**Background**

We supply machine builders with servo axes as sets of drive, cable and motor. The range lacks a self-cooled AC servo motor with a 100 mm flange. Builders fit these motors themselves in cramped frames, and one failed motor stops a whole line.

**Goals**

- 6 N m lasting at standstill, 1.9 kW at 6000 rpm, and 22.8 N m for 3 s.
- Absolute position over at least 1,000 turns after a power cut, with no battery to change.
- 580 N across the middle of the shaft end together with 115 N toward the motor. Bearing life at 6000 rpm: 10,000 h.
- One cable, which the installer can lead off toward the shaft end or to either side.
- A later version with separate power and feedback cables should reuse the main parts. A shaft seal against gear oil should be possible as an option.
- Production cost below 300 euros at 8,000 motors a year.

**Constraints**

- Drive: 400 V three-phase, up to 500 Hz, 10 A lasting and 50 A for 3 s. It reads EnDat 2.2 and needs the winding's temperature.
- Cable plug: M23 hybrid with quick lock, carrying power, earth and encoder signals.
- Mounting to IEC 60072 FF115: flange 100 mm square, spigot 95 j6 and 3 mm high, four 10 mm holes on a 115 mm circle for M8 screws.
- Shaft end 19 k6 x 40 mm, smooth, with an M6 centre thread.
- At most 250 mm long with the shaft and 160 mm high, over everything. The body stays within the flange's 100 mm width; a connector turned to the side may stand out.
- At most 6 kg.
- IP64, in air up to 40 °C, with no fan.

---

**Five pole pairs, because the drive stops at 500 Hz**

6000 rpm is 100 turns a second, so 500 Hz allows at most five pole pairs. I use all five, since more poles need less iron behind them. Twelve teeth with one coil each give a winding factor of 0.93; eight poles on the same teeth would give 0.87. A distributed winding is the alternative. Its crossing end turns would stand about 25 mm out of the core, where my coils stand 11.5 mm. That adds some 27 mm to a 226 mm motor and breaks the 250 mm limit.

A 5 mm housing wall in a 100 mm square leaves 90 mm for the stator. I set the rotor at 50 mm, the air gap at 0.5 mm and the core at 70 mm long. At 6 N m the shear on the rotor's surface is 6 / (2π × 0.025² × 0.07) = 22 kPa, which I expect a fanless motor on a metal frame to hold. A 50 mm core would need 31 kPa.

Each coil has 60 turns of 0.75 mm wire. Two are in series and two such pairs in parallel for each phase, in star. I estimate 0.81 N m/A, so standstill takes 6 / 0.81 = 7.4 A. The voltage constant is about 49 V per 1000 rpm, which makes 294 V at full speed and leaves the 400 V drive some room. At 22.8 N m the iron saturates, and I estimate 44 A. With some 0.89 ohm between lines at 20 °C, the standstill loss is 1.5 × 0.89 × 7.4² = 73 W. In a winding at 150 °C it is some 110 W, and all of it must leave through the housing and flange.

The stator is 200 stamped sheets of 0.35 mm M270-35A, thin because their flux alternates at 500 Hz. A segmented core would wind more densely but has joints to align. The cost aim decides for a one-piece core, wound by needle through 2.6 mm slot mouths. Both core ends get the same moulded PPS cap, so one mould serves. PPSU liners and wedges insulate the slots.

**Keeping magnets on at 6000 rpm**

Thirty loaf-shaped neodymium magnets sit in three rows, each row turned 2 degrees from the next against cogging. A 5.5 g magnet pulls outward with 0.0055 × 628² × 0.023 = 50 N. If the glue did nothing, ten of them would load the glass bandage with 10 × 50 / 2π = 80 N, or 12 MPa on its 0.3 x 23 mm section. The rotor's flux is nearly steady, so its sheets can be 0.5 mm M400-50A. They form three bonded packs, pressed onto the shaft without a key. An aluminium plate at each end gives the balancing machine metal to drill.

**580 N on the shaft end**

The load acts 35.5 mm before the middle of the front bearing, and the bearings are 118.5 mm apart. The front one carries 580 × 154 / 118.5 = 754 N, the rear one 174 N. A 6004 in front, rated near 9.5 kN, would last under 6,000 h at full speed. A 6204, near 13 kN, gives (13,000 / 754)³ × 10⁶ / 360,000 = 14,000 h. The 115 N push adds nothing, at 0.15 of the radial load. The rear bearing is a 6203. Both have low-friction seals and grease for 150 °C.

The front bearing is the fixed one, between shoulders and circlips. If the rear one were fixed, the aluminium housing would outgrow the steel shaft by about 0.08 mm over 60 K, and the shaft end would move by that much. The rear bearing slides in its seat under a 70 N wave washer.

The C45 shaft is weakest at the 19 mm circlip groove and the 19.5 mm grinding relief. Bending and the 22.8 N m peak together make about 38 MPa there. A notch factor of 4 makes that 152 MPa, against some 250 MPa of fatigue strength.

**A shell that carries heat and weighs little**

The shell is aluminium. Its parts weigh about 1.45 kg; in cast iron they would weigh 3.9 kg and take the motor to 7.7 kg.

A die-cast pot could join housing and shield, but 1.5 degrees of draft over 115 mm is 3 mm a side, and the wall is only 5 mm. I extrude the housing in 6063 and bore it. The two shields, the rear cover and the blanking plate are A380 die castings. A die of perhaps 40,000 euros spread over five years adds one euro a motor, far less than milling such shapes from solid.

The housing is shrunk onto the core at 160 °C with epoxy between them. The grip lasts to 108 °C at least; above that the bond must hold. The peak torque loads it with only 0.03 MPa, but the housing's growth pulls at it too, which has to be worked out. Both shields centre in 94 H7/h6 registers, which keeps the small air gap even. The corners are relieved to a radius of 50 mm, 1 mm clear of the heads of M8 socket screws.

**One cable in, and room for a second**

The encoder is a bought inductive one with 12 bits of turns, so it counts 4096 without a battery. It has no bearings of its own: its hub sits on the shaft's 12.7 mm rear stub and its body on the rear shield. A bulkhead separates it from the winding.

The bought M23 connector swivels 150 degrees each way on top of the rear shield. A second, equal port beside it waits for the two-cable version and is closed by a plate. Three phase leads, the earth lead and the encoder lead come down through a silicone sleeve and lie in loose loops round the encoder. The loops take the swivel's twist and let the plugs out for service. The phases plug into a link board behind the winding. The earth lead has its own screw in the rear shield. A Pt1000 between two coils reports through the encoder.

**Assembly and service**

The wound, impregnated stator drops into the hot housing from the rear. The rotor goes into the front shield, and both go into the stator. The rear shield already holds its wave washer and O-rings captive in grooves, so it slides on with nothing loose. Then come connector, plugs, encoder, gasket and cover. Connector and encoder can be replaced once the rear cover is off; a new encoder needs its offset to the poles stored again. Winding and magnets are bonded in and are not repairable.

**Check against the brief**

- 6 N m lasting and 1.9 kW at 6000 rpm (3 N m): to be tested for winding temperature in 40 °C air.
- 22.8 N m for 3 s: to be tested. The connector's lasting rating is 30 A, so its maker has to confirm 44 A as a short peak. The 3 s add some 55 K to a hot winding of class 200, so the drive has to start them well below 150 °C.
- Drive: 500 Hz met exactly; 7.4 A and 44 A are estimates inside its limits of 10 A and 50 A. EnDat 2.2 and winding temperature: met.
- Position: met, 4096 turns, no battery.
- Shaft load: met for strength. Bearing life: met by calculation, 14,000 h; grease life to be tested. The 115 N push exceeds the washer's 70 N, so the shaft can move back by up to 0.1 mm plus the bearing's own play. Unless the encoder allows that, a washer above 115 N is needed.
- One cable, M23 plug and its directions: met. It can't point straight back.
- Two-cable version: met, the port is there, though two elbows will limit each other's swivel.
- Shaft seal: a 20 x 35 x 5 seal fits; one 7 mm wide doesn't fit. At 6.3 m/s the lip needs a hardened track, which the C45 shaft must still get.
- Flange and shaft end: met, spigot 95 j6 x 3, four 10 mm holes on 115 mm, end 19 k6 x 40 with M6.
- Length: met, 226 mm over the cover screws, and about 236 mm with the connector turned fully back. Height: met, 142.3 mm. Body width: met, 100 mm; a connector turned outward stands up to 8 mm past it.
- Mass: met, 5.3 kg by estimate.
- IP64: to be tested. O-rings and a gasket close the joints, but without the optional seal only the front bearing's own seal closes the shaft. It doesn't touch its ring, so dust may pass; the shaft seal probably has to become standard.
- Cost: not costed, so the 300 euros aren't shown; quotes for bought parts and castings are needed. The one-piece core, shared cap, extruded housing and die-cast shields serve it.

design.py (build123d, millimetres) builds the pieces and their assembly, and ends with product, the parts list, where each made piece names the folder of its shop programs. Its other words: bodies: what moves as one, the first standing still; joins: how the copies of a body hold; joints: a tree, each at 0 in the pose drawn; holds_by: the pair that keeps a setting, or hand, or load; stops: copies that meet at the end of a range; cables: drawn only; order: each copy with the way it comes from, and how far; show: about six seconds of the product at work; stands: false if it is held, hung or bolted down; mounted: what a wall, door or bench holds; in_place: wound, tied or threaded where it sits; yearly: how many are made in a year; spec: the ratings, loads, sizes and flows of such a product; drives: what moves each axis; tools: tool points with their payload. Part 1 of 2:

FILE: design.py
"""Self-cooled AC servo motor, 100 mm flange: 6 N m, 6000 rpm, 400 V, ten poles, multiturn encoder, one hybrid connector."""

import math

from build123d import *


# Round and ring-shaped pieces have the shaft's axis as z, running rearward; y is up. A station (_AT, _END) counts from the flange's face.

# ---- Body outline
SQUARE = 100
LAND = 65.5  # width of each flat side
RELIEF_ROOT, RELIEF_R = 50, 20  # corner reliefs for the mounting bolts: depth from the axis, and radius
EDGE_R, LEDGE_R = 1.4, 1.2
HOUSING_AT, REAR_AT, COVER_AT, LENGTH = 20, 135, 180, 185
SEAM = 0.4  # the housing's broken edges mark both of its joints
TIE_X, TIE_Y = 45, 29  # screws of both shields, at 3 N m; they only clamp, and the registers take the side load
TIE_THREAD, TIE_PITCH, TIE_HOLE, TIE_TAPPED, TIE_DRILLED = 5, 0.8, 5.3, 16, 19  # depths
STOCK = 0.5  # cast on where a face is machined
DRAFT, CORE_DRAFT = 1.5, 3
LEAD_IN = 0.5

# ---- Flange and front shield: flange 115 with spigot 95 j6, as IEC 60072 FF115
FLANGE_T, FLANGE_R, FLANGE_DRAFT = 10, 9, 2
BOLT_CIRCLE, BOLT_HOLE = 115, 10
SPIGOT_D, SPIGOT_H, ROOT_R = 95, 3, 0.4
DISH_D, DISH_FLOOR, DISH_R = 81, 1, 1.5
SEAL_SEAT_D, SEAL_SEAT_END = 35, 6.5  # for the optional narrow shaft seal 20 x 35 x 5, which lies 0.5 under the dish's floor; one 7 wide doesn't fit
THROAT_D = 30
POCKET_W, POCKET_DEPTH, POCKET_FLARE = 9.4, 6, 1.5
WEB_END, RIBS, RIB_T = 4, 8, 2.5
CORING_WALL, CORING_END, CAST_R = 1.8, 7.5, 1  # pockets that keep the castings' corners thin
FRONT_HUB_D, FRONT_HUB_END = 55, 28
RING_RELIEF_D, RING_RELIEF = 41, 0.5  # the shoulder bears on the outer ring only

# ---- Registers of both shields in the housing
REGISTER_D, REGISTER_PLAY, REGISTER_L, REGISTER_BORE = 94, 0.01, 6, 88.5  # 94 H7/h6: they centre the rotor in the stator
REGISTER_DEPTH = 6.5
DOWEL, DOWEL_D, DOWEL_L, DOWEL_OUT = (22.5, -45.8), 3, 10, 4  # clocks the rear shield before the stator's sockets reach their windows
DOWEL_REAMED, DOWEL_DRILLED, DOWEL_EDGE, DOWEL_PLAY, DOWEL_CORED = 6.5, 8, 0.3, 0.4, 4.5
CORD, SEAL_DEPTH, SEAL_W, SEAL_FROM = 1.5, 1.15, 2.1, 2  # O-ring grooves
SHIELD_RING_D, PORT_RING_D = 91, 19

# ---- Bearings and their rings
FRONT_BEARING, FRONT_BEARING_AT = (20, 28.6, 47, 14), 8.5  # 6204-2RSL: bore, inner ring, outside, width
REAR_BEARING, REAR_BEARING_AT = (17, 24.4, 40, 12), 128  # 6203-2RSL
FRONT_BEARING_END, REAR_BEARING_END = FRONT_BEARING_AT + FRONT_BEARING[3], REAR_BEARING_AT + REAR_BEARING[3]
SHAFT_CLIP_T, SHAFT_CLIP_GROOVE, SHAFT_CLIP_SLOT = 1.2, 19, 1.3  # DIN 471 20 x 1.2
SHAFT_CLIP_B, SHAFT_CLIP_LUG, SHAFT_CLIP_GAP, SHAFT_CLIP_HOLE, SHAFT_CLIP_TURN = 2.6, 4, 3.6, 2, 55
BORE_CLIP_T, BORE_CLIP_GROOVE, BORE_CLIP_SLOT = 1.75, 49.5, 1.85  # DIN 472 47 x 1.75
BORE_CLIP_B, BORE_CLIP_LUG, BORE_CLIP_GAP, BORE_CLIP_HOLE = 4.4, 6.4, 7.3, 2.5
CLIP_PLAY = 0.05  # of each circlip to the bearing; the wave washer holds the rotor forward, against the shoulders
WAVE_OD, WAVE_ID, WAVE_T, WAVE_HIGH, WAVE_GAP = 40.8, 33.6, 0.5, 1.9, 12  # split, with a gap of so many degrees; 3.55 high when free
WAVE_GROOVE_D, WAVE_GROOVE_W = 41, 3.8  # it springs into this groove, and stays there while the shield is put on
CREEP_DEPTH = 1.3  # a greased O-ring in each warm aluminium seat keeps the outer ring from creeping; squeezed by 13%, it lets the rear one slide
FRONT_SEAT_RING_D, REAR_SEAT_RING_D = FRONT_BEARING[2], REAR_BEARING[2]
FRONT_CREEP_AT, REAR_CREEP_AT = FRONT_BEARING_AT + 3, REAR_BEARING_AT + 4  # middle of its groove

# ---- Stator: twelve teeth
TEETH, STATOR_D, STATOR_BORE = 12, 90, 51
STATOR_SHEET, STATOR_SHEETS, STACK_AT = 0.35, 200, 40
STACK = STATOR_SHEET * STATOR_SHEETS
STACK_END = STACK_AT + STACK
TOOTH_W, SLOT_BACK, SHOE_BACK, SLOT_MOUTH, SLOT_R = 7, 40, 27.1, 2.6, 0.7
# A bonded shrink fit: the stack is wetted with heat-curing epoxy of class 180, which also fills the tongue's groove, and the housing goes on at 160 C.
# In a seat of 90 K7 the grip is 0.09 to 0.125. The housing outgrows it by 0.001 a kelvin, so it lasts to 108 C at least; the bond bears 22.8 N m with 0.03 MPa.
STATOR_PRESS = 0.1
STATOR_SEAT_END = STACK_END + 2  # behind it the housing has the register's bore, 3.5 clear of the terminals and their pads
TONGUE_W, TONGUE_TOP, TONGUE_ANGLE, TONGUE_PLAY = 4, 45.9, 285, 0.4
PEG_D, PEG_CIRCLE, PEG_L, PEG_PLAY = 2.2, 84, 3, 0.4
PEG_ANGLES = [TONGUE_ANGLE + a for a in (-135, -75, 75, 135)]  # uneven and mirrored about the tongue: on either end of the stack a cap fits one way only
EXTRUDED_BORE = 88
HALF_PITCH = 180 / TEETH
# From wire to core it is 4.5 over a liner's end, and 3.2 round a wedge, through a joint that the resin seals.
LINER_T, LINER_OUT = 0.5, 4
WEDGE_T, WEDGE_W = 1, 6
CAP_D, CAP_T, CAP_BORE = 87, 2, 52
BRIDGE_R, BRIDGE_WALL = 2, 1.8
BRIDGE_H = LINER_OUT + BRIDGE_R  # the wire turns over this, beyond the liners' ends
CAP_WALL, CAP_WALL_H, CAP_GUARD_H, CAP_NOTCH_W = 1.5, 13.5, 10, 3
TERMINAL_D, TERMINAL_L, TERMINAL_R, TERMINAL_PRESS, TERMINAL_POINT = 1.4, 11, 41.8, 0.01, 0.4  # the winder wraps each coil's free end round one of these pins
TERMINAL_BOSS, TERMINAL_BOSS_H, TERMINAL_IN, WRAP_W = 3.3, 9.5, 4.4, 4.4
POST_D, POST_XY, POST_ANGLES, POST_PIN_L = 2.6, (41.6, 6), (0, 120, 210), 3.5  # uneven, so that the board fits one way; they enter it before the terminals
COIL_FROM, COIL_GAP, WIRE_D, TURNS = 28.5, 1.1, 0.75, 60  # the gaps of two coils leave the winding needle its way
BOARD_AT, BOARD_T, BOARD_D, BOARD_BORE = STACK_END + CAP_WALL_H, 1.6, 91, 46
BOARD_HOLE, BOARD_PLAY, TERMINAL_HOLE, PHASE_HOLE = 2.2, 0.3, 1.8, 2.4
PHASE_ANGLE, PHASE_R, PHASE_PITCH = 255, 33, 10  # the phase plug lies across the motor from the connector, which gives its leads their slack
PHASE_PLUG, PHASE_WALL, PHASE_FLOOR = (8, 30, 25), 1, 3
SOCKET_H, SOCKET_R = 15, 1.5  # of the phase socket and the sensor's, above the board
SENSOR_ANGLE, SENSOR_R, SENSOR_W, SENSOR_IN, SENSOR_HOLE, SENSOR_HEAD = 45, 35, 3, 6, 5, (7.5, 6.5)

# ---- Rotor: ten poles in three staggered rows
POLES, ROWS, ROW_L, STAGGER = 10, 3, 23.5, 2  # a pack is one lamination longer than its magnets, which lie between the ribs of the next packs
ROTOR_SHEET, ROTOR_D, BANDAGE_T = 0.5, 50, 0.3
CORE_L = ROWS * ROW_L
CORE_AT = STACK_AT + (STACK - CORE_L) / 2
CORE_END = CORE_AT + CORE_L
MAGNET_W, MAGNET_T, MAGNET_L, MAGNET_EDGE, MAGNET_PLAY = 12.4, 3.2, 23, 1.2, 0.2
CORE_FLAT = ROTOR_D / 2 - BANDAGE_T - MAGNET_T
CORE_RIB = 0.6
LIGHTENING_D, LIGHTENING_CIRCLE = 4.5, 34.6  # the press's pins hold each row's pack by these holes, and turn it on by the stagger
# The rotor has no key, so all of it is symmetric about the axis. What magnets and run-out leave, some 15 g mm, is drilled out of the two plates on the
# balancing machine, to G2.5 (5 g mm); a hole of 5 takes 4 g mm. These holes differ from rotor to rotor and are left out
PLATE_D, PLATE_T = 48, 4

# ---- Shaft: end 19 k6 x 40 as DIN 748, with a 60 degree centre that is tapped M6
END_D, END_L, END_CHAMFER = 19, 40, 0.8
CENTRE_THREAD, CENTRE_MOUTH, CENTRE_TAPPED, CENTRE_DRILLED = 6, 7.6, 16, 21  # depths
MARK_FROM, MARK_TO, MARK_DEPTH, MARK_TURN = 5, 8.3, 0.2, 18
COLLAR_D, SEAT_D, SEAT_PRESS, JOURNAL_PRESS = 26, 22, 0.04, 0.01  # the core is pressed on, 22 H7/s6, and holds over 100 N m at the least grip
COLLAR_END = CORE_AT - PLATE_T
SEAT_END, JOURNAL_END, WAIST_D = CORE_END + PLATE_T + 1.5, REAR_BEARING_END + 1, 21.5
STUB_D, STUB_PLAY, SHAFT_END = 12.7, 0.02, 156  # for the encoder's hollow hub
STUB_THREAD, STUB_MOUTH, STUB_TAPPED, STUB_DRILLED = 5, 6.5, 13, 16
NECK_W, NECK = 2, 0.25  # grinding reliefs

# ---- Rear shield
EAR_T, REAR_DRAFT, ROOM_DRAFT = 6, 0.7, 1.3
WING_X, WING_Y, WING_R = 40.4, 23.5, 4.5  # pockets along the sides for the shield's screws
REAR_L = COVER_AT - REAR_AT
TOP_STOCK = 0.9
ROOM_D, ROOM_WALL, ROOM_SIDE, ROOM_TOP, ROOM_R = 89, 4, 38, 49, 3  # encoder room
ROOM_TOP_R = 5  # these corners keep the outer screws of connector and blanking plate out of the sealed room
PAD_W, PAD_Y = 5.4, 41.5  # ribs under the inner screws of connector and blanking plate
BULKHEAD_FROM, REAR_HUB_D, REAR_HUB_AT = 2, 48, 127
ENCODER_AT, PILOT_D = 146, 30
LUG_CIRCLE, LUG_ANGLES, BOSS_D, LUG_THREAD = 66, (90, 210, 330), 9, 4
EARTH_R, EARTH_ANGLE, EARTH_HEADING = 36, 150, 248
CORING_D, CORING_DEPTH = 3.6, 8  # under the cover's screws
WINDOW, WINDOW_R, SENSOR_WINDOW = (12.5, 34.5), 3, 12  # through the bulkhead
PORT_X, PORT_AT, PORT_D, PORT_PITCH = 16, 156, 17, 19.8  # M23 receptacle with a 25 mm flange
PORT_DEPTH, PORT_THREAD, PORT_SCREW_HOLE, PORT_TAPPED, PORT_DRILLED = 15, 2.5, 2.9, 6.2, 7  # depths
COVER_TIE_Y, COVER_THREAD, COVER_HOLE, COVER_TAPPED, COVER_DRILLED = 44.6, 4, 4.5, 11, 13  # depths

# ---- Cover, gasket and blanking plate
COVER_T, COVER_INSET, COVER_EDGE = LENGTH - COVER_AT, 0.2, 0.75
COVER_SEAT, COVER_POCKET_R, COVER_POCKET_SLOPE = 2.8, 4.8, 20
COVER_WALL, LIP_D, LIP_T, LIP_H, LIP_GAP = 2.5, 88.4, 2.2, 2, 24
GASKET_T, GASKET_GAP, GASKET_INSET = 1, 0.65, 0.5  # closed-cell silicone sponge, soft enough not to bow the cover
GASKET_NOTCH, GASKET_TOP, FOOT_R = 2.2, 46, 1.4  # round the screws it overhangs the room, to keep its width
BLANK_W, BLANK_R, BLANK_H, BLANK_SEAT, BLANK_POCKET_R, BLANK_SLOPE = 27.5, 3, 5.5, 3.3, 2.7, 25
BLANK_PILOT, BLANK_PILOT_H, BLANK_HOLLOW, BLANK_WALL = 16.6, 1.5, 13, 2.5

# ---- Connector, about its swivel axis: z up, the mouth toward -y
BASE_W, BASE_R, BASE_T, BASE_BLOCK_H, BASE_H, BASE_NECK_D = 25, 2.5, 2.5, 10, 13.3, 24.4
SCALLOP_R, SWIVEL_D, SWIVEL_L, SWIVEL = 2.8, 21, 3.5, 150  # the swivel's seat and range
STOP_W, STOP_REACH = 2.8, 13.4
ELBOW_D, ELBOW_AXIS, COLLAR_OD, COLLAR_L = 25.5, 28.5, 26.7, 18
BACK_CAP_D, BACK_CAP_FROM, CREST_W, CREST_H = 26.8, 4, 11, 42.3
BACK_SEAM, BACK_SHOULDER, RIDGE_W, RIDGE_H, RIDGE_L = 0.4, 5.4, 0.6, 0.15, 21  # the back cap's joint, its two shoulders and its parting ridge
CREST_R, CREST_BLEND, BLOCK_SLOPE = 1, 6, 30
BARREL_D, BARREL_L, BARREL_BORE, BAND_D, BAND_L = 23, 40, 20.4, 26, 4  # M23 x 1 with quick-lock flats
INSERT_BACK, INSERT_FACE, INSERT_FRONT = 12, 28, 38
CAVITY_D, PIN_D, PIN_FRONT, SIGNAL_D, SIGNAL_BORE, SIGNAL_FRONT = 5, 2, 35, 7.6, 6.6, 37
CAVITIES = {"A": (6.6, -1.5), "B": (3, -6.3), "C": (-3, -6.3), "D": (-6.6, -1.5)}
DROPS = {"A": -77, "C": -49}  # the drop-shaped cavities that key the plug, and where they point
EARTH_PIN, SIGNAL_PIN, BRAKE_PIN = (0, -0.3), (0, 6.2), (6.4, 4.6)

# ---- Encoder and small bought parts
ENCODER_D, ENCODER_H, ENCODER_FLANGE, PILOT_L, PILOT_PLAY = 56, 24, 4, 2.5, 0.03
HUB_D, HUB_GAP, HUB_WALL = 19, 0.3, 4
ENCODER_PLUG, ENCODER_PLUG_XY = (10, 6, 10), (0, -19)
SENSOR_PLUG, SENSOR_PLUG_XY = (5, 4, 13), (7, 19)
SOCKET_DEPTH, PLUG_KEY, PLUG_GRIP = 4, 1, 0.02
LUG_HOLE, LUG_W, LUG_T, LUG_L, LUG_TUBE, LUG_BORE, LUG_BARREL = 4.3, 8, 1.6, 14, 4.2, 2.6, 7
LOCK_BORE, LOCK_D, LOCK_T, LOCK_GAP = 4.1, 7.6, 0.9, 0.5  # DIN 127 B M4
PHASE_LEAD, ENCODER_LEAD, SENSOR_LEAD = 2.2, 3.6, 1
SLEEVE_T, SLEEVE_L, SLEEVE_PRESS = 1, 10, 0.2  # lines the connector's port, so that no lead meets a drilled edge
LOOP_R, LOOP_FROM, LOOP_AT, LOOP_PITCH = 39, 170, 164, 2.5  # the leads' slack lies round the encoder, side by side


# ======================================================================== shared features
def tan(degrees):
    return math.tan(math.radians(degrees))


def polar(radius, degrees):
    return (radius * math.cos(math.radians(degrees)), radius * math.sin(math.radians(degrees)))


def spun(point, degrees):
    """A corner (x, y, and its radius if it has one) turned about the axis."""
    c, s = polar(1, degrees)
    return (point[0] * c - point[1] * s, point[0] * s + point[1] * c, *point[2:])


ON_FLOOR = (Align.CENTER, Align.CENTER, Align.MIN)
SIGNS = [(1, 1), (-1, 1), (-1, -1), (1, -1)]
SIDE_TIES = [(i * TIE_X, j * TIE_Y) for i, j in SIGNS]
TOP_TIES = [(i * TIE_Y, j * TIE_X) for i, j in SIGNS]
COVER_TIES = [(i * TIE_Y, j * COVER_TIE_Y) for i, j in SIGNS]
POSTS = [spun(POST_XY, a) for a in POST_ANGLES]
PEGS = [polar(PEG_CIRCLE / 2, a) for a in PEG_ANGLES]
TOOTH_ANGLES = [k * 360 / TEETH for k in range(TEETH)]
PHASE_POLES = [spun((PHASE_R, k * PHASE_PITCH), PHASE_ANGLE) for k in (-1, 0, 1)]
PORT_SCREWS = [(i * PORT_PITCH / 2, j * PORT_PITCH / 2) for i, j in SIGNS]


def vertices_at(sketch, corners, radius):
    """The sketch's vertices at those corners that have this radius."""
    spots = [Vector(c[:2]) for c in corners if c[2:] == (radius,)]
    return [v for v in sketch.vertices() if any((Vector(v) - s).length < 1e-6 for s in spots)]


def contour(corners, plane=Plane.XY):
    """A face through corners; a third number rounds that corner."""
    with BuildSketch(plane) as sketch:
        Polygon(*[c[:2] for c in corners], align=None)
        for radius in sorted({c[2] for c in corners if len(c) > 2}):
            fillet(vertices_at(sketch, corners, radius), radius)
    return sketch.sketch


def half_section(corners):
    """Corners (radius, z) of what is revolved about the axis."""
    return contour(corners, Plane.XZ)


def drafted(outline, start, end, angle, round_end=0):
    """The outline drawn from z = start to z = end, narrowing by the draft angle; its far edge may be rounded."""
    way = Vector(0, 0, math.copysign(1, end - start))
    with BuildPart() as prism:
        extrude(outline.moved(Pos(0, 0, start)), amount=abs(end - start), dir=way)
        draft([f for f in prism.faces() if abs(f.normal_at().Z) < 0.1], Plane((0, 0, start), z_dir=way), angle)
        if round_end:
            fillet(prism.faces().sort_by(Axis((0, 0, 0), way))[-1].edges(), round_end)
    return prism.part


def body_outline(wings=False, top=0.0, inset=0.0):
    """Four flats and four corner reliefs; with wings, the side pockets of the rear screws too. top: stock on the upper flat."""
    half, land, centre = SQUARE / 2 - inset, LAND / 2 - inset, (RELIEF_ROOT + RELIEF_R) / math.sqrt(2)
    kink, root = centre - math.sqrt((RELIEF_R + inset) ** 2 - (centre - land) ** 2), (RELIEF_ROOT - inset) / math.sqrt(2)
    edge, hollow = EDGE_R - inset, EDGE_R + inset
    side = [(half, WING_Y - inset, edge), (WING_X - inset, WING_Y - inset, WING_R + inset),
            (WING_X - inset, land, LEDGE_R - inset)] if wings else [(half, land, edge)]
    quarter = [*side, (kink, land, hollow), (land, kink, hollow), (land, half, edge)]
    corners = [(i * x, j * y + top * (j * y == half), r) for i, j in SIGNS for x, y, r in quarter[::i * j]]
    with BuildSketch() as outline:
        with BuildLine():
            for (x0, y0, _), (x1, y1, _) in zip(corners, corners[1:] + corners[:1]):
                if x0 == x1 or y0 == y1:
                    Line((x0, y0), (x1, y1))
                else:
                    ThreePointArc((x0, y0), (math.copysign(root, x0), math.copysign(root, y0)), (x1, y1))
        make_face()
        for radius in sorted({c[2] for c in corners}):
            fillet(vertices_at(outline, corners, radius), radius)
    return outline.sketch


def corner_outline(x, y, radius, reach=15):
    """What lies beyond a screw at (x, y), out to the corner of its piece, rounded about the screw."""
    i, j = math.copysign(1, x), math.copysign(1, y)
    x0, y0, x1, y1 = x - i * radius, y - j * radius, x + i * reach, y + j * reach
    return contour([(x0, y0, radius), (x1, y0), (x1, y1), (x0, y1)][::round(i * j)])


def register_section(face, way):
    """What is turned off round a shield's register, which stands on z = face and points along way."""
    r, far = (REGISTER_D - REGISTER_PLAY) / 2, SQUARE
    floor = REGISTER_D / 2 - SEAL_DEPTH
    steps = [(far, 0), (r, 0), (r, SEAL_FROM), (floor, SEAL_FROM), (floor, SEAL_FROM + SEAL_W), (r, SEAL_FROM + SEAL_W), (r, REGISTER_L - LEAD_IN),
             (r - LEAD_IN, REGISTER_L), (REGISTER_BORE / 2 - 1, REGISTER_L), (REGISTER_BORE / 2 - 1, REGISTER_L + 2), (far, REGISTER_L + 2)]
    return half_section([(radius, face + way * z) for radius, z in steps])


def groove_section(floor, start, end):
    """A groove in a bore, out to the diameter floor."""
    return half_section([(0, start), (floor / 2, start), (floor / 2, end), (0, end)])


def creep_groove(bearing, middle):
    """Floor and flanks of the O-ring's groove in a bearing's seat."""
    return bearing[2] + 2 * CREEP_DEPTH, middle - SEAL_W / 2, middle + SEAL_W / 2


def ring_section(bore, outside, start, end, angle=CORE_DRAFT):
    """A cast ring with draft on both sides; bore and outside hold at its free end."""
    lean = abs(end - start) * tan(angle)
    return half_section([(max(bore / 2 - lean, 0), start), (outside / 2 + lean, start), (outside / 2, end), (bore / 2, end)])


def core_section(diameter, start, end, angle=CORE_DRAFT, round_end=0):
    """A round core that enters at start with that diameter."""
    tip = (diameter / 2 - abs(end - start) * tan(angle), end)
    return half_section([(0, start), (diameter / 2, start), (*tip, round_end) if round_end else tip, (0, end)])


def tapered_pin(diameter, start, end, angle=4):
    """A cast or moulded pin, or the hole that one leaves; the diameter holds at its narrow end."""
    with BuildPart() as hole:
        revolve(core_section(diameter + 2 * abs(end - start) * tan(angle), start, end, angle), Axis.Z)
    return hole.part


def tapped_section(thread, pitch, tapped, drilled, mouth=0.0):
    """A blind tapped hole that goes down from z = 0, with a 60 degree centre if it has a mouth."""
    core = (thread - pitch) / 2
    top = [(mouth / 2, 0), (thread / 2, -(mouth - thread) / 2 / tan(30))] if mouth else [(thread / 2, 0)]
    return half_section([(0, 0), *top, (thread / 2, -tapped), (core, -tapped), (core, -drilled), (0, -drilled - core / tan(70))])


def tapped_hole(*sizes):
    with BuildPart() as hole:
        revolve(tapped_section(*sizes), Axis.Z)
    return hole.part


# ======================================================================== front shield
BORE_CLIP_AT = FRONT_BEARING_END + CLIP_PLAY


def screw_pocket_outline(y):
    """A U round a front screw, open to the flange's edge with rounded lips."""
    r, edge, lip = POCKET_W / 2 + STOCK * tan(CORE_DRAFT), SQUARE / 2, POCKET_W / 2 + 2 * POCKET_FLARE
    with BuildSketch() as outline:
        add(contour([(TIE_X, y - r), (edge, y - r, POCKET_FLARE), (edge, y - lip), (edge + 5, y - lip), (edge + 5, y + lip), (edge, y + lip),
                     (edge, y + r, POCKET_FLARE), (TIE_X, y + r)]))
        with Locations((TIE_X, y)):
            Circle(r)
    return outline.sketch


def rib_bay_outline():
    """One bay between two ribs behind the front shield's web."""
    with BuildSketch() as bay:
        Circle(REGISTER_BORE / 2 - REGISTER_L * tan(CORE_DRAFT))
        Circle(FRONT_HUB_D / 2 + 0.3, mode=Mode.SUBTRACT)
        apex = RIB_T / 2 / math.sin(math.pi / RIBS)
        Polygon((apex, 0), (apex + SQUARE, -SQUARE * tan(180 / RIBS)), (apex + SQUARE, SQUARE * tan(180 / RIBS)), align=None, mode=Mode.INTERSECT)
        fillet(bay.vertices(), 3)
    return bay.sketch


def coring_outline(side):
    """A pocket in the joint face, between the register, a flat and a screw."""
    with BuildSketch() as pocket:
        Rectangle(SQUARE / 2 - CORING_WALL, TIE_Y - TIE_HOLE / 2 - CORING_WALL, align=(Align.MIN, Align.MIN if side > 0 else Align.MAX))
        Circle(REGISTER_D / 2 + 1.2, mode=Mode.SUBTRACT)
        fillet(pocket.vertices(), 1.7)
    return pocket.sketch


def front_shield_casting():
    back, nose, bore = HOUSING_AT + STOCK, -SPIGOT_H - STOCK, FRONT_BEARING[2] - 2 * STOCK
    with BuildPart() as casting:
        with BuildSketch(mode=Mode.PRIVATE) as flange:
            RectangleRounded(SQUARE, SQUARE, FLANGE_R)
        add(drafted(flange.sketch, FLANGE_T, -STOCK, FLANGE_DRAFT))
        add(drafted(body_outline(), FLANGE_T, back, DRAFT))
        revolve(core_section(SPIGOT_D + 2.6 * STOCK, -STOCK, nose), Axis.Z)
        revolve(ring_section(REGISTER_BORE, REGISTER_D + STOCK, back, back + REGISTER_L), Axis.Z)
        revolve(core_section(FRONT_HUB_D + 0.6, back, FRONT_HUB_END + STOCK), Axis.Z)
        rim = DISH_D / 2
        revolve(half_section([(0, nose), (rim + STOCK * tan(8), nose), (rim - (SPIGOT_H + DISH_FLOOR) * tan(8), DISH_FLOOR, DISH_R), (0, DISH_FLOOR)]), Axis.Z,
                mode=Mode.SUBTRACT)
        with PolarLocations(0, RIBS):
            add(drafted(rib_bay_outline(), back, WEB_END, DRAFT, round_end=0.8), mode=Mode.SUBTRACT)
        with PolarLocations(0, 4):
            for side in (-1, 1):
                add(drafted(screw_pocket_outline(side * TIE_Y), -STOCK, POCKET_DEPTH, CORE_DRAFT), mode=Mode.SUBTRACT)
                add(drafted(coring_outline(side), back, CORING_END, 2, round_end=0.6), mode=Mode.SUBTRACT)
        # cored bores, which are turned or drilled to size
        revolve(core_section(SEAL_SEAT_D - STOCK, DISH_FLOOR, SEAL_SEAT_END - STOCK, round_end=CAST_R), Axis.Z, mode=Mode.SUBTRACT)
        revolve(core_section(bore + STOCK, FRONT_HUB_END + STOCK, FRONT_BEARING_AT + STOCK, 2, CAST_R), Axis.Z, mode=Mode.SUBTRACT)
        revolve(core_section(THROAT_D - 2 * STOCK, FRONT_BEARING_AT + STOCK, SEAL_SEAT_END - STOCK), Axis.Z, mode=Mode.SUBTRACT)
        with PolarLocations(BOLT_CIRCLE / 2, 4, 45):
            add(tapered_pin(BOLT_HOLE - 0.9, -STOCK, FLANGE_T, DRAFT), mode=Mode.SUBTRACT)
        with Locations(*SIDE_TIES, *TOP_TIES):
            add(tapered_pin(TIE_HOLE - 1.3, back, POCKET_DEPTH, 2), mode=Mode.SUBTRACT)
    return casting.part


def make_front_shield():
    r, seat, groove_end = SPIGOT_D / 2, FRONT_BEARING[2] / 2, BORE_CLIP_AT + BORE_CLIP_T
    with BuildPart() as shield:
        add(front_shield_casting())
        # face and spigot
        revolve(half_section([(DISH_D / 2 - 1, -SPIGOT_H), (r - LEAD_IN, -SPIGOT_H), (r, LEAD_IN - SPIGOT_H), (r, 0, ROOT_R), (SQUARE, 0),
                              (SQUARE, -SPIGOT_H - 2), (DISH_D / 2 - 1, -SPIGOT_H - 2)]), Axis.Z, mode=Mode.SUBTRACT)
        revolve(register_section(HOUSING_AT, 1), Axis.Z, mode=Mode.SUBTRACT)
        # seal seat, throat, bearing seat and circlip groove
        revolve(half_section([(0, DISH_FLOOR), (SEAL_SEAT_D / 2 + 0.3, DISH_FLOOR), (SEAL_SEAT_D / 2, DISH_FLOOR + 0.3), (SEAL_SEAT_D / 2, SEAL_SEAT_END),
                              (THROAT_D / 2, SEAL_SEAT_END),
                              (THROAT_D / 2, FRONT_BEARING_AT - RING_RELIEF), (RING_RELIEF_D / 2, FRONT_BEARING_AT - RING_RELIEF),
                              (RING_RELIEF_D / 2, FRONT_BEARING_AT), (seat, FRONT_BEARING_AT),
                              (seat, groove_end - BORE_CLIP_SLOT), (BORE_CLIP_GROOVE / 2, groove_end - BORE_CLIP_SLOT), (BORE_CLIP_GROOVE / 2, groove_end),
                              (seat, groove_end),
                              (seat, FRONT_HUB_END - LEAD_IN), (seat + LEAD_IN, FRONT_HUB_END), (FRONT_HUB_D, FRONT_HUB_END), (FRONT_HUB_D, FRONT_HUB_END + 2),
                              (0, FRONT_HUB_END + 2)]), Axis.Z, mode=Mode.SUBTRACT)
        revolve(groove_section(*creep_groove(FRONT_BEARING, FRONT_CREEP_AT)), Axis.Z, mode=Mode.SUBTRACT)
        with PolarLocations(BOLT_CIRCLE / 2, 4, 45):
            Cylinder(BOLT_HOLE / 2, FLANGE_T, align=ON_FLOOR, mode=Mode.SUBTRACT)
        with Locations(*SIDE_TIES, *TOP_TIES):
            Cylinder(TIE_HOLE / 2, HOUSING_AT, align=ON_FLOOR, mode=Mode.SUBTRACT)
    return shield.part


# ======================================================================== stator housing
HOUSING_L = REAR_AT - HOUSING_AT


def housing_profile():
    """The extruded section: a bore with a groove for the stator's tongue."""
    with BuildSketch() as profile:
        add(body_outline())
        Circle(EXTRUDED_BORE / 2, mode=Mode.SUBTRACT)
        with PolarLocations(TONGUE_TOP + TONGUE_PLAY, 1, TONGUE_ANGLE):
            RectangleRounded(6, TONGUE_W + TONGUE_PLAY, 0.5, align=(Align.MAX, Align.CENTER), mode=Mode.SUBTRACT)
    return profile.sketch


def dowel_hole():
    """Chamfered and reamed, with the drill's point below."""
    r, core = DOWEL_D / 2, DOWEL_D / 2 - 0.1
    with BuildPart() as hole:
        revolve(half_section([(0, 0), (r + DOWEL_EDGE, 0), (r, -DOWEL_EDGE), (r, -DOWEL_REAMED), (core, -DOWEL_REAMED), (core, -DOWEL_DRILLED),
                              (0, -DOWEL_DRILLED - core / tan(70))]), Axis.Z)
    return hole.part


def make_stator_housing():
    r, seat, shoulder, step, end = REGISTER_D / 2, STATOR_D / 2, STACK_AT - HOUSING_AT, STATOR_SEAT_END - HOUSING_AT, HOUSING_L
    with BuildPart() as housing:
        extrude(housing_profile(), amount=end)
        chamfer([edge for face in housing.faces().filter_by(Plane.XY) for edge in face.outer_wire().edges()], SEAM)
        revolve(half_section([(0, 0), (r + LEAD_IN, 0), (r, 2 * LEAD_IN), (r, REGISTER_DEPTH), (0, REGISTER_DEPTH)]), Axis.Z, mode=Mode.SUBTRACT)
        revolve(half_section([(0, shoulder), (seat, shoulder), (seat, step - 2 * LEAD_IN), (seat + LEAD_IN, step), (r, step),
                              (r, end - 2 * LEAD_IN), (r + LEAD_IN, end), (0, end)]), Axis.Z, mode=Mode.SUBTRACT)
        with Locations((*DOWEL, end)):
            add(dowel_hole(), mode=Mode.SUBTRACT)
        with Locations(*[Plane((x, y, 0), z_dir=(0, 0, -1)) for x, y in SIDE_TIES + TOP_TIES], *[(x, y, end) for x, y in SIDE_TIES]):
            add(tapped_hole(TIE_THREAD, TIE_PITCH, TIE_TAPPED, TIE_DRILLED), mode=Mode.SUBTRACT)
    return housing.part


# ======================================================================== rear shield, from its joint face
SPRING_SEAT = REAR_BEARING_END + WAVE_HIGH - REAR_AT
ENCODER_SEAT, REAR_HUB = ENCODER_AT - REAR_AT, REAR_HUB_AT - REAR_AT
REAR_SEAT_GROOVES = [creep_groove(REAR_BEARING, REAR_CREEP_AT - REAR_AT), (WAVE_GROOVE_D, SPRING_SEAT - WAVE_GROOVE_W, SPRING_SEAT)]
BOSSES = [*[polar(LUG_CIRCLE / 2, a) for a in LUG_ANGLES], polar(EARTH_R, EARTH_ANGLE)]
PORTS = [(i * PORT_X, PORT_AT - REAR_AT) for i in (-1, 1)]


def room_outline(top=ROOM_TOP, top_r=ROOM_TOP_R):
    """The mouth of the encoder room: it follows the outside, and leaves metal for the cover's screws."""
    with BuildSketch() as room:
        Circle(ROOM_D / 2)
        RectangleRounded(SQUARE - 2 * ROOM_WALL, ROOM_SIDE, ROOM_R)
        RectangleRounded(top, SQUARE - 2 * ROOM_WALL, top_r)
        fillet([v for v in room.vertices() if abs(Vector(v).length - ROOM_D / 2) < 1e-6], 1.5)
    return room.sketch


def encoder_seat_outline():
    """The hub, with a rib out to each boss of the encoder and of the earth screw."""
    with BuildSketch() as seat:
        Circle(REAR_HUB_D / 2 - 1)
        for x, y in BOSSES:
            Rectangle(math.hypot(x, y), RIB_T + 1, rotation=math.degrees(math.atan2(y, x)), align=(Align.MIN, Align.CENTER))
        with Locations(*BOSSES):
            Circle(BOSS_D / 2)
        fillet([v for v in seat.vertices() if len([e for e in seat.edges().filter_by(GeomType.LINE) if e.distance_to(v) < 1e-6])], 1.5)
    return seat.sketch


def room_core():
    """What the die takes out of the encoder room: all but the encoder's seat and the two ribs under the top."""
    with BuildPart() as core:
        add(drafted(room_outline(), REAR_L + STOCK, EAR_T, ROOM_DRAFT))
        add(drafted(encoder_seat_outline(), EAR_T, ENCODER_SEAT + STOCK, CORE_DRAFT), mode=Mode.SUBTRACT)
        fillet(core.faces().sort_by(Axis.Z)[0].edges(), CAST_R)
        with BuildSketch(mode=Mode.PRIVATE) as rib:
            with Locations((0, PAD_Y - 0.5)):
                RectangleRounded(PAD_W + 1, 10, 2, align=(Align.CENTER, Align.MIN))
        with GridLocations(2 * PORT_X - PORT_PITCH, 0, 2, 1):
            add(drafted(rib.sketch, EAR_T, REAR_L - 10, ROOM_DRAFT, round_end=CAST_R), mode=Mode.SUBTRACT)
    return core.part


def rear_shield_casting():
    end, nose = REAR_L + STOCK, REAR_HUB - STOCK
    with BuildPart() as casting:
        add(drafted(body_outline(top=TOP_STOCK), EAR_T, -STOCK, DRAFT))
        add(drafted(body_outline(wings=True, top=TOP_STOCK), EAR_T, end, REAR_DRAFT))
        register, tip = REGISTER_D / 2 + STOCK, -REGISTER_L - STOCK
        revolve(half_section([(0, 0), (register + 1.5, 0), (register + 1.5, -STOCK), (register, -STOCK, CAST_R), (register - REGISTER_L * tan(CORE_DRAFT), tip),
                              (0, tip)]), Axis.Z)
        rim, hub = REGISTER_BORE / 2, REAR_HUB_D / 2
        lean = (BULKHEAD_FROM - nose) * tan(CORE_DRAFT)
        revolve(half_section([(0, nose), (rim, nose), (rim - lean, BULKHEAD_FROM, 1.5), (0, BULKHEAD_FROM)]), Axis.Z, mode=Mode.SUBTRACT)
        revolve(half_section([(0, nose), (hub, nose), (hub + lean, BULKHEAD_FROM, 1), (hub + 2, BULKHEAD_FROM), (hub + 2, BULKHEAD_FROM + 1),
                              (0, BULKHEAD_FROM + 1)]), Axis.Z)
        add(room_core(), mode=Mode.SUBTRACT)
        with Locations(*COVER_TIES):
            add(tapered_pin(CORING_D, -STOCK, CORING_DEPTH, CORE_DRAFT), mode=Mode.SUBTRACT)
        with Locations(DOWEL):
            add(tapered_pin(DOWEL_D + DOWEL_PLAY, -STOCK, DOWEL_CORED, CORE_DRAFT), mode=Mode.SUBTRACT)
        # cored bores and the windows for the phase socket and the sensor's
        revolve(core_section(REAR_BEARING[2] - STOCK, nose, SPRING_SEAT - STOCK, 2.5, CAST_R), Axis.Z, mode=Mode.SUBTRACT)
        revolve(core_section(PILOT_D - STOCK, SPRING_SEAT - STOCK, ENCODER_SEAT + STOCK, 4), Axis.Z, mode=Mode.SUBTRACT)
        with BuildSketch(mode=Mode.PRIVATE) as windows:
            with PolarLocations(PHASE_R, 1, PHASE_ANGLE):
                RectangleRounded(*WINDOW, WINDOW_R)
            with PolarLocations(SENSOR_R, 1, SENSOR_ANGLE):
                Circle(SENSOR_WINDOW / 2)
        for window in windows.faces():
            add(drafted(window, BULKHEAD_FROM, EAR_T, 5), mode=Mode.SUBTRACT)
    return casting.part


def make_rear_shield():
    seat = REAR_BEARING[2] / 2
    top = Plane((0, SQUARE / 2, 0), x_dir=(1, 0, 0), z_dir=(0, 1, 0))
    with BuildPart() as shield:
        add(rear_shield_casting())
        revolve(register_section(0, -1), Axis.Z, mode=Mode.SUBTRACT)
        # bearing seat, the wave washer's shoulder, and the encoder's pilot and face
        revolve(half_section([(0, REAR_HUB - 2), (REAR_HUB_D, REAR_HUB - 2), (REAR_HUB_D, REAR_HUB), (seat + LEAD_IN, REAR_HUB), (seat, REAR_HUB + LEAD_IN),
                              (seat, SPRING_SEAT), (PILOT_D / 2, SPRING_SEAT),
                              (PILOT_D / 2, ENCODER_SEAT - LEAD_IN), (PILOT_D / 2 + LEAD_IN, ENCODER_SEAT), (0, ENCODER_SEAT)]), Axis.Z, mode=Mode.SUBTRACT)
        for groove in REAR_SEAT_GROOVES:
            revolve(groove_section(*groove), Axis.Z, mode=Mode.SUBTRACT)
        with Locations((0, 0, ENCODER_SEAT)):
            Cylinder(PAD_Y - 0.7, 2, align=ON_FLOOR, mode=Mode.SUBTRACT)
        with Locations((0, 0, REAR_L), top):
            Box(2 * SQUARE, 2 * SQUARE, 2, align=ON_FLOOR, mode=Mode.SUBTRACT)
        with Locations(*SIDE_TIES):
            Cylinder(TIE_HOLE / 2, EAR_T, align=ON_FLOOR, mode=Mode.SUBTRACT)
        with Locations(*BOSSES):
            Cylinder(LUG_THREAD / 2, ENCODER_SEAT, align=ON_FLOOR, mode=Mode.SUBTRACT)
        with Locations(*[(x, y, REAR_L) for x, y in COVER_TIES]):
            add(tapped_hole(COVER_THREAD, 0.7, COVER_TAPPED, COVER_DRILLED), mode=Mode.SUBTRACT)
        with Locations(top):
            with Locations(*[(x, -z) for x, z in PORTS]):
                Cylinder(PORT_D / 2, PORT_DEPTH, align=(Align.CENTER, Align.CENTER, Align.MAX), mode=Mode.SUBTRACT)
                with Locations(*PORT_SCREWS):
                    add(tapped_hole(PORT_THREAD, 0.45, PORT_TAPPED, PORT_DRILLED), mode=Mode.SUBTRACT)
    return shield.part


# ======================================================================== cover, gasket and blanking plate
def make_rear_cover():
    inside = LIP_D / 2 - LIP_T
    with BuildPart() as cover:
        add(drafted(body_outline(wings=True, inset=COVER_INSET), GASKET_GAP, COVER_T, 2.5, round_end=COVER_EDGE))
        with BuildPart(mode=Mode.ADD):  # the lip that pilots in the room, open at top and bottom so that the cover fits either way up
            revolve(ring_section(2 * inside, LIP_D - 0.4, GASKET_GAP, -LIP_H, 5), Axis.Z)
            add(drafted(contour([(-LIP_GAP / 2, -SQUARE), (LIP_GAP / 2, -SQUARE), (LIP_GAP / 2, SQUARE), (-LIP_GAP / 2, SQUARE)]), -LIP_H, GASKET_GAP, 5),
                mode=Mode.SUBTRACT)
        revolve(half_section([(0, GASKET_GAP), (inside - 0.6, GASKET_GAP), (inside - 1, COVER_T - COVER_WALL, 1.2), (0, COVER_T - COVER_WALL)]), Axis.Z,
                mode=Mode.SUBTRACT)
        with BuildSketch(mode=Mode.PRIVATE) as feet:  # the screws clamp through these, which sets the gasket's squeeze
            for x, y in COVER_TIES:
                add(corner_outline(x, y, FOOT_R))
            add(body_outline(wings=True, inset=COVER_INSET), mode=Mode.INTERSECT)
        for foot in feet.faces():
            add(drafted(foot, GASKET_GAP, 0, 5))
        depth = COVER_T - COVER_SEAT
        for x, y in COVER_TIES:
            add(drafted(corner_outline(x, y, COVER_POCKET_R + depth * tan(COVER_POCKET_SLOPE)), COVER_T, COVER_SEAT, COVER_POCKET_SLOPE, round_end=0.8),
                mode=Mode.SUBTRACT)
        with Locations(*COVER_TIES):
            add(tapered_pin(COVER_HOLE, 0, COVER_SEAT), mode=Mode.SUBTRACT)
    return cover.part


def make_cover_gasket():
    with BuildPart() as gasket:
        with BuildSketch():
            add(body_outline(wings=True, inset=GASKET_INSET))
            add(room_outline(GASKET_TOP, ROOM_R), mode=Mode.SUBTRACT)
            for x, y in COVER_TIES:
                add(corner_outline(x, y, GASKET_NOTCH), mode=Mode.SUBTRACT)
        extrude(amount=GASKET_T)
    return gasket.part


def port_groove_section():
    """The O-ring's groove under connector and blanking plate."""
    middle, lean = (PORT_RING_D + CORD) / 2, SEAL_DEPTH * tan(6)
    return half_section([(middle - SEAL_W / 2 - lean / 2, 0), (middle + SEAL_W / 2 + lean / 2, 0), (middle + SEAL_W / 2 - lean / 2, SEAL_DEPTH),
                         (middle - SEAL_W / 2 + lean / 2, SEAL_DEPTH)])


def make_blanking_plate():
    depth = BLANK_H - BLANK_SEAT
    with BuildPart() as plate:
        with BuildSketch(mode=Mode.PRIVATE) as outline:
            RectangleRounded(BLANK_W, BLANK_W, BLANK_R)
        add(drafted(outline.sketch, 0, BLANK_H, 2.5, round_end=0.4))
        add(tapered_pin(BLANK_PILOT - 0.4, 0, -BLANK_PILOT_H, 8))
        revolve(half_section([(0, -BLANK_PILOT_H), (BLANK_HOLLOW / 2, -BLANK_PILOT_H), (BLANK_HOLLOW / 2 - 0.5, BLANK_H - BLANK_WALL, 1),
                              (0, BLANK_H - BLANK_WALL)]), Axis.Z, mode=Mode.SUBTRACT)
        revolve(port_groove_section(), Axis.Z, mode=Mode.SUBTRACT)
        for x, y in PORT_SCREWS:
            add(drafted(corner_outline(x, y, BLANK_POCKET_R + depth * tan(BLANK_SLOPE)), BLANK_H, BLANK_SEAT, BLANK_SLOPE), mode=Mode.SUBTRACT)
        with Locations(*PORT_SCREWS):
            add(tapered_pin(PORT_SCREW_HOLE, BLANK_SEAT, 0), mode=Mode.SUBTRACT)
    return plate.part


# ======================================================================== stator; a tooth lies along x
def slot_corners(radius=SLOT_R):
    """Round a slot that lies along x, from one lip to the other."""
    root = SHOE_BACK * tan(HALF_PITCH) - TOOTH_W / 2 / math.cos(math.radians(HALF_PITCH))
    back = spun((SLOT_BACK, TOOTH_W / 2, radius), -HALF_PITCH)
    half = [(SHOE_BACK, -SLOT_MOUTH / 2), (SHOE_BACK, -root, radius), back]
    return [*half, (SLOT_BACK / math.cos(math.radians(HALF_PITCH)), 0, radius), *[(c[0], -c[1], *c[2:]) for c in half[::-1]]]


def slot_punch():
    """A slot with its mouth, which runs on into the bore."""
    inner = STATOR_BORE / 2 - 1
    return [(inner, -SLOT_MOUTH / 2), *slot_corners(), (inner, SLOT_MOUTH / 2)]


def make_stator_lamination():
    with BuildPart() as lamination:
        with BuildSketch():
            Circle((STATOR_D + STATOR_PRESS) / 2)
            with PolarLocations(TONGUE_TOP, 1, TONGUE_ANGLE):
                RectangleRounded(4, TONGUE_W, 0.5, align=(Align.MAX, Align.CENTER))
            Circle(STATOR_BORE / 2, mode=Mode.SUBTRACT)
            with PolarLocations(0, TEETH, HALF_PITCH):
                add(contour(slot_punch()), mode=Mode.SUBTRACT)
            with Locations(*PEGS):
                Circle(PEG_D / 2, mode=Mode.SUBTRACT)
        extrude(amount=STATOR_SHEET)
    return lamination.part


def bridge_hollow():
    """Cores a tooth's bridge out from the stack's side."""
    half = TOOTH_W / 2 - BRIDGE_WALL
    return drafted(contour([(COIL_FROM, -half, 1), (SLOT_BACK, -half, 1), (SLOT_BACK, half, 1), (COIL_FROM, half, 1)]), 0, BRIDGE_H - BRIDGE_WALL, 2)


def make_winding_cap():
    """Insulates one end of the stack and shapes the coils' ends; the rear one carries the terminals and the link board."""
    half, reach = TOOTH_W / 2, SLOT_BACK * tan(HALF_PITCH)
    with BuildPart() as cap:
        with BuildSketch():
            Circle(CAP_D / 2)
            Circle(CAP_BORE / 2, mode=Mode.SUBTRACT)
            with PolarLocations(0, TEETH, HALF_PITCH):
                add(contour(slot_punch()), mode=Mode.SUBTRACT)
        extrude(amount=CAP_T)
        with BuildPart(mode=Mode.PRIVATE) as tooth:
            bridge = contour([(-half, 0), (half, 0), (half, BRIDGE_H, BRIDGE_R), (-half, BRIDGE_H, BRIDGE_R)], Plane.YZ.offset(COIL_FROM - 1))
            extrude(bridge, amount=SLOT_BACK + 1.5 - COIL_FROM, dir=(1, 0, 0))
            add(drafted(contour([(CAP_BORE / 2 + 0.1, -half), (COIL_FROM - 0.1, -half), (COIL_FROM - 0.1, half), (CAP_BORE / 2 + 0.1, half)]), CAP_T,
                        CAP_GUARD_H, 1))
            # the outer wall is open above the terminal's boss, where the wire is wrapped
            inner, outer, wall, boss = SLOT_BACK + 0.1, SLOT_BACK + 0.3 + CAP_WALL, reach - CAP_NOTCH_W / 2, TERMINAL_BOSS / 2
            add(drafted(contour([(inner, -wall), (outer, -wall), (outer, wall), (inner, wall)]), CAP_T, CAP_WALL_H, 1))
            add(drafted(contour([(inner - 0.5, -WRAP_W / 2), (outer + 1, -WRAP_W / 2), (outer + 1, WRAP_W / 2), (inner - 0.5, WRAP_W / 2)]), CAP_WALL_H,
                        TERMINAL_BOSS_H, 2), mode=Mode.SUBTRACT)
            add(drafted(contour([(TERMINAL_R - 1, -boss), (TERMINAL_R + boss, -boss, 1), (TERMINAL_R + boss, boss, 1), (TERMINAL_R - 1, boss)]), CAP_T,
                        TERMINAL_BOSS_H, 1))
            with Locations((TERMINAL_R, 0, TERMINAL_BOSS_H)):
                CounterSinkHole((TERMINAL_D - TERMINAL_PRESS) / 2, TERMINAL_D / 2 + 0.2, TERMINAL_IN, 60)
        with PolarLocations(0, TEETH):
            add(tooth.part)
            add(bridge_hollow(), mode=Mode.SUBTRACT)
        with Locations(*PEGS):
            add(tapered_pin(PEG_D - PEG_PLAY, 0, -PEG_L, 1))
        with Locations(*POSTS):
            add(tapered_pin(POST_D, CAP_T, CAP_WALL_H, 0.7))
            add(tapered_pin(BOARD_HOLE - BOARD_PLAY, CAP_WALL_H, CAP_WALL_H + POST_PIN_L, 1))
    return cap.part


def make_winding_terminal():
    """Pointed at both ends: one finds its boss, the other its hole in the link board."""
    with BuildPart() as terminal:
        Cylinder(TERMINAL_D / 2, TERMINAL_L, align=ON_FLOOR)
        chamfer(terminal.edges().filter_by(GeomType.CIRCLE), TERMINAL_POINT)
    return terminal.part


def make_slot_liner():
    """A thin profile that lines one slot."""
    with BuildPart() as liner:
        with BuildSketch():
            add(contour(slot_corners()))
            offset(amount=-LINER_T, mode=Mode.SUBTRACT)
            with Locations((SHOE_BACK, 0)):
                Rectangle(3 * LINER_T, SLOT_MOUTH, mode=Mode.SUBTRACT)
        extrude(amount=STACK + 2 * LINER_OUT)
    return liner.part


def make_slot_wedge():
    with BuildPart() as wedge:
        with BuildSketch():
            RectangleRounded(STACK + 2 * LINER_OUT, WEDGE_W, 1)
        extrude(amount=WEDGE_T)
    return wedge.part


def coil_build(radius):
    """How thick the coil lies on its tooth at that distance from the axis."""
    return radius * tan(HALF_PITCH) - COIL_GAP - TOOTH_W / 2 - LINER_T

def make_coil():
    """The space that the wire fills when wound, about the middle of the stack; its turns are drawn as one body"""
    width, length, outer = TOOTH_W + 2 * LINER_T, STACK + 2 * BRIDGE_H, SLOT_BACK - LINER_T
    with BuildPart() as coil:
        with BuildSketch(mode=Mode.PRIVATE) as outside:
            RectangleRounded(width + 2 * coil_build(outer), length + 2 * coil_build(outer), BRIDGE_R + coil_build(outer))
        add(drafted(outside.sketch, outer, COIL_FROM, HALF_PITCH))
        with BuildSketch():
            RectangleRounded(width, length, BRIDGE_R)
        extrude(amount=SLOT_BACK, mode=Mode.SUBTRACT)
        fillet([e for e in coil.edges().group_by(Axis.Z)[-1] if e in coil.faces().sort_by(Axis.Z)[-1].inner_wires()[0].edges()], 0.5)
    return coil.part


def make_link_board():
    with BuildPart() as board:
        with BuildSketch():
            Circle(BOARD_D / 2)
            Circle(BOARD_BORE / 2, mode=Mode.SUBTRACT)
            with Locations(*POSTS):
                Circle(BOARD_HOLE / 2, mode=Mode.SUBTRACT)
            with PolarLocations(SENSOR_R, 1, SENSOR_ANGLE):
                Circle(SENSOR_HOLE / 2, mode=Mode.SUBTRACT)
            with PolarLocations(TERMINAL_R, TEETH):
                Circle(TERMINAL_HOLE / 2, mode=Mode.SUBTRACT)
            with Locations(*PHASE_POLES):
                Circle(PHASE_HOLE / 2, mode=Mode.SUBTRACT)
        extrude(amount=BOARD_T)
    return board.part


# ======================================================================== rotor; a pole lies along x
def rotor_outline():
    """Ten flats for the magnets, with a rib between each two."""
    v, top = (MAGNET_W + MAGNET_PLAY) / 2, CORE_FLAT + CORE_RIB
    return [spun(c, k * 360 / POLES) for k in range(POLES) for c in ((top, -v, 0.25), (CORE_FLAT, -v), (CORE_FLAT, v), (top, v, 0.25))]


ROW_TURNS = [(row - (ROWS - 1) / 2) * STAGGER for row in range(ROWS)]


def make_rotor_lamination():
    with BuildPart() as lamination:
        with BuildSketch():
            add(contour(rotor_outline()))
            Circle(SEAT_D / 2, mode=Mode.SUBTRACT)
            with PolarLocations(LIGHTENING_CIRCLE / 2, POLES):
                Circle(LIGHTENING_D / 2, mode=Mode.SUBTRACT)
        extrude(amount=ROTOR_SHEET)
    return lamination.part


def make_magnet():
    """A loaf: its thin edges smooth the cogging."""
    with BuildPart() as magnet:
        with BuildSketch():
            with BuildLine():
                Polyline((MAGNET_EDGE, MAGNET_W / 2), (0, MAGNET_W / 2), (0, -MAGNET_W / 2), (MAGNET_EDGE, -MAGNET_W / 2))
                ThreePointArc((MAGNET_EDGE, -MAGNET_W / 2), (MAGNET_T, 0), (MAGNET_EDGE, MAGNET_W / 2))
            make_face()
        extrude(amount=MAGNET_L)
    return magnet.part


def make_bandage():
    with BuildPart() as bandage:
        with BuildSketch():
            Circle(ROTOR_D / 2)
            Circle(ROTOR_D / 2 - BANDAGE_T, mode=Mode.SUBTRACT)
        extrude(amount=CORE_L)
    return bandage.part


def make_balancing_plate():
    with BuildPart() as plate:
        with BuildSketch():
            Circle(PLATE_D / 2)
            Circle(SEAT_D / 2, mode=Mode.SUBTRACT)
        extrude(amount=PLATE_T)
        chamfer(plate.edges().filter_by(GeomType.CIRCLE).filter_by(lambda e: e.radius < PLATE_D / 3).sort_by(Axis.Z)[-1], LEAD_IN)
    return plate.part


# ======================================================================== shaft, from the shoulder of its end
FRONT_JOURNAL, REAR_JOURNAL = FRONT_BEARING[0] + JOURNAL_PRESS, REAR_BEARING[0] + JOURNAL_PRESS
CORE_SEAT, STUB = SEAT_D + SEAT_PRESS, STUB_D - STUB_PLAY
SHAFT_CLIP_AT = FRONT_BEARING_AT - CLIP_PLAY - SHAFT_CLIP_T
# grooves: (from, to, floor diameter)
FRONT_GROOVES = [(SHAFT_CLIP_AT, SHAFT_CLIP_AT + SHAFT_CLIP_SLOT, SHAFT_CLIP_GROOVE), (FRONT_BEARING_END - NECK_W, FRONT_BEARING_END, FRONT_BEARING[0] - 2 * NECK)]
REAR_GROOVES = [(REAR_BEARING_AT, REAR_BEARING_AT + NECK_W, REAR_BEARING[0] - 2 * NECK), (JOURNAL_END, JOURNAL_END + NECK_W, STUB_D - 2 * NECK)]


def shaft_front(stock=0.0):
    """Corners (radius, z) from the tip to the collar; stock is left a side for grinding. The shoulder's cone ends in the flange's face, so a hub stops clear of the dish."""
    end, journal, collar = END_D / 2 + stock, FRONT_JOURNAL / 2 + stock, COLLAR_D / 2
    return [(END_D / 2 - END_CHAMFER, -END_L), (end, END_CHAMFER + stock - END_L), (end, stock - LEAD_IN), (journal, stock), (journal, FRONT_BEARING_END),
            (collar - 0.3, FRONT_BEARING_END), (collar, FRONT_BEARING_END + 0.3), (collar, COLLAR_END - 0.3)]


def shaft_rear(stock=0.0):
    """Corners from the encoder's end to the collar; each seat starts with a lead-in."""
    stub, journal, waist, seat, collar = STUB / 2 + stock, REAR_JOURNAL / 2 + stock, WAIST_D / 2, CORE_SEAT / 2 + stock, COLLAR_D / 2
    return [(STUB / 2 - LEAD_IN, SHAFT_END), (stub, SHAFT_END - LEAD_IN - stock), (stub, JOURNAL_END), (REAR_JOURNAL / 2 - 0.4, JOURNAL_END),
            (journal, JOURNAL_END - 0.8 - 2 * stock),
            (journal, REAR_BEARING_AT), (waist - 0.3, REAR_BEARING_AT), (waist, REAR_BEARING_AT - 0.3), (waist, SEAT_END + 1), (seat, SEAT_END - 4 * stock),
            (seat, COLLAR_END),
            (collar - 0.3, COLLAR_END), (collar, COLLAR_END - 0.3)]


def make_shaft():
    with BuildPart() as shaft:
        revolve(half_section([(0, -END_L), *shaft_front(), *shaft_rear()[-2::-1], (0, SHAFT_END)]), Axis.Z)
        for start, end, floor in FRONT_GROOVES + REAR_GROOVES:
            revolve(half_section([(floor / 2, start), (floor / 2 + 1, start), (floor / 2 + 1, end), (floor / 2, end)]), Axis.Z, mode=Mode.SUBTRACT)
        with Locations(Plane((0, 0, -END_L), z_dir=(0, 0, -1))):
            add(tapped_hole(CENTRE_THREAD, 1, CENTRE_TAPPED, CENTRE_DRILLED, CENTRE_MOUTH), mode=Mode.SUBTRACT)
        with Locations((0, 0, SHAFT_END)):
            add(tapped_hole(STUB_THREAD, 0.8, STUB_TAPPED, STUB_DRILLED, STUB_MOUTH), mode=Mode.SUBTRACT)
        notch = contour([(-MARK_DEPTH, -END_L), (MARK_DEPTH, -END_L), (0, MARK_DEPTH - END_L)], Plane.YZ.offset(MARK_FROM))
        with BuildPart(mode=Mode.PRIVATE) as mark:
            extrude(notch, amount=MARK_TO - MARK_FROM, dir=(1, 0, 0))
        with PolarLocations(0, 4, MARK_TURN):
            add(mark.part, mode=Mode.SUBTRACT)
    return shaft.part


# ======================================================================== connector, bought
def scallop(x, y):
    """Room for a flange screw and its driver."""
    return corner_outline(x, y, SCALLOP_R)


def make_connector_base():
    with BuildPart() as base:
        with BuildSketch():
            RectangleRounded(BASE_W, BASE_W, BASE_R)
            flat, half = BASE_W / 2 - BASE_R, BASE_W / 2  # front and back rise to the parting line
            Polygon((-flat, -half), (0, -half - RIDGE_H), (flat, -half), (flat, half), (0, half + RIDGE_H), (-flat, half), align=None)
        extrude(amount=BASE_BLOCK_H)
        revolve(half_section([(STOP_REACH, BASE_BLOCK_H), (BASE_W, BASE_BLOCK_H - (BASE_W - STOP_REACH) * tan(BLOCK_SLOPE)), (BASE_W, BASE_BLOCK_H)]), Axis.Z,
                mode=Mode.SUBTRACT)
        Cylinder(BASE_NECK_D / 2, BASE_H, align=ON_FLOOR)
        # the lug that ends the swivel's travel
        free = 180 - SWIVEL - math.degrees(math.asin(STOP_W / BASE_NECK_D))
        with BuildSketch(Plane.XY.offset(BASE_BLOCK_H)):
            Polygon((0, 0), polar(BASE_W, -90 - free), polar(BASE_W, -90 + free), align=None)
            Circle(STOP_REACH - 0.3, mode=Mode.INTERSECT)
        extrude(amount=BASE_H - BASE_BLOCK_H - 0.2)
        with BuildSketch(Plane.XY.offset(BASE_T)):
            for x, y in PORT_SCREWS:
                add(scallop(x, y))
        extrude(amount=BASE_H, mode=Mode.SUBTRACT)
        Cylinder(SWIVEL_D / 2, BASE_H + SWIVEL_L, align=ON_FLOOR)
        Cylinder(PORT_D / 2, BASE_H + SWIVEL_L, align=ON_FLOOR, mode=Mode.SUBTRACT)
        revolve(port_groove_section(), Axis.Z, mode=Mode.SUBTRACT)
        with Locations(*PORT_SCREWS):
            Cylinder(PORT_SCREW_HOLE / 2, BASE_T, align=ON_FLOOR, mode=Mode.SUBTRACT)
    return base.part


def mouth_plane(distance):
    """Across the barrel, that far before the swivel's axis."""
    return Plane((0, -distance, ELBOW_AXIS), x_dir=(1, 0, 0), z_dir=(0, -1, 0))
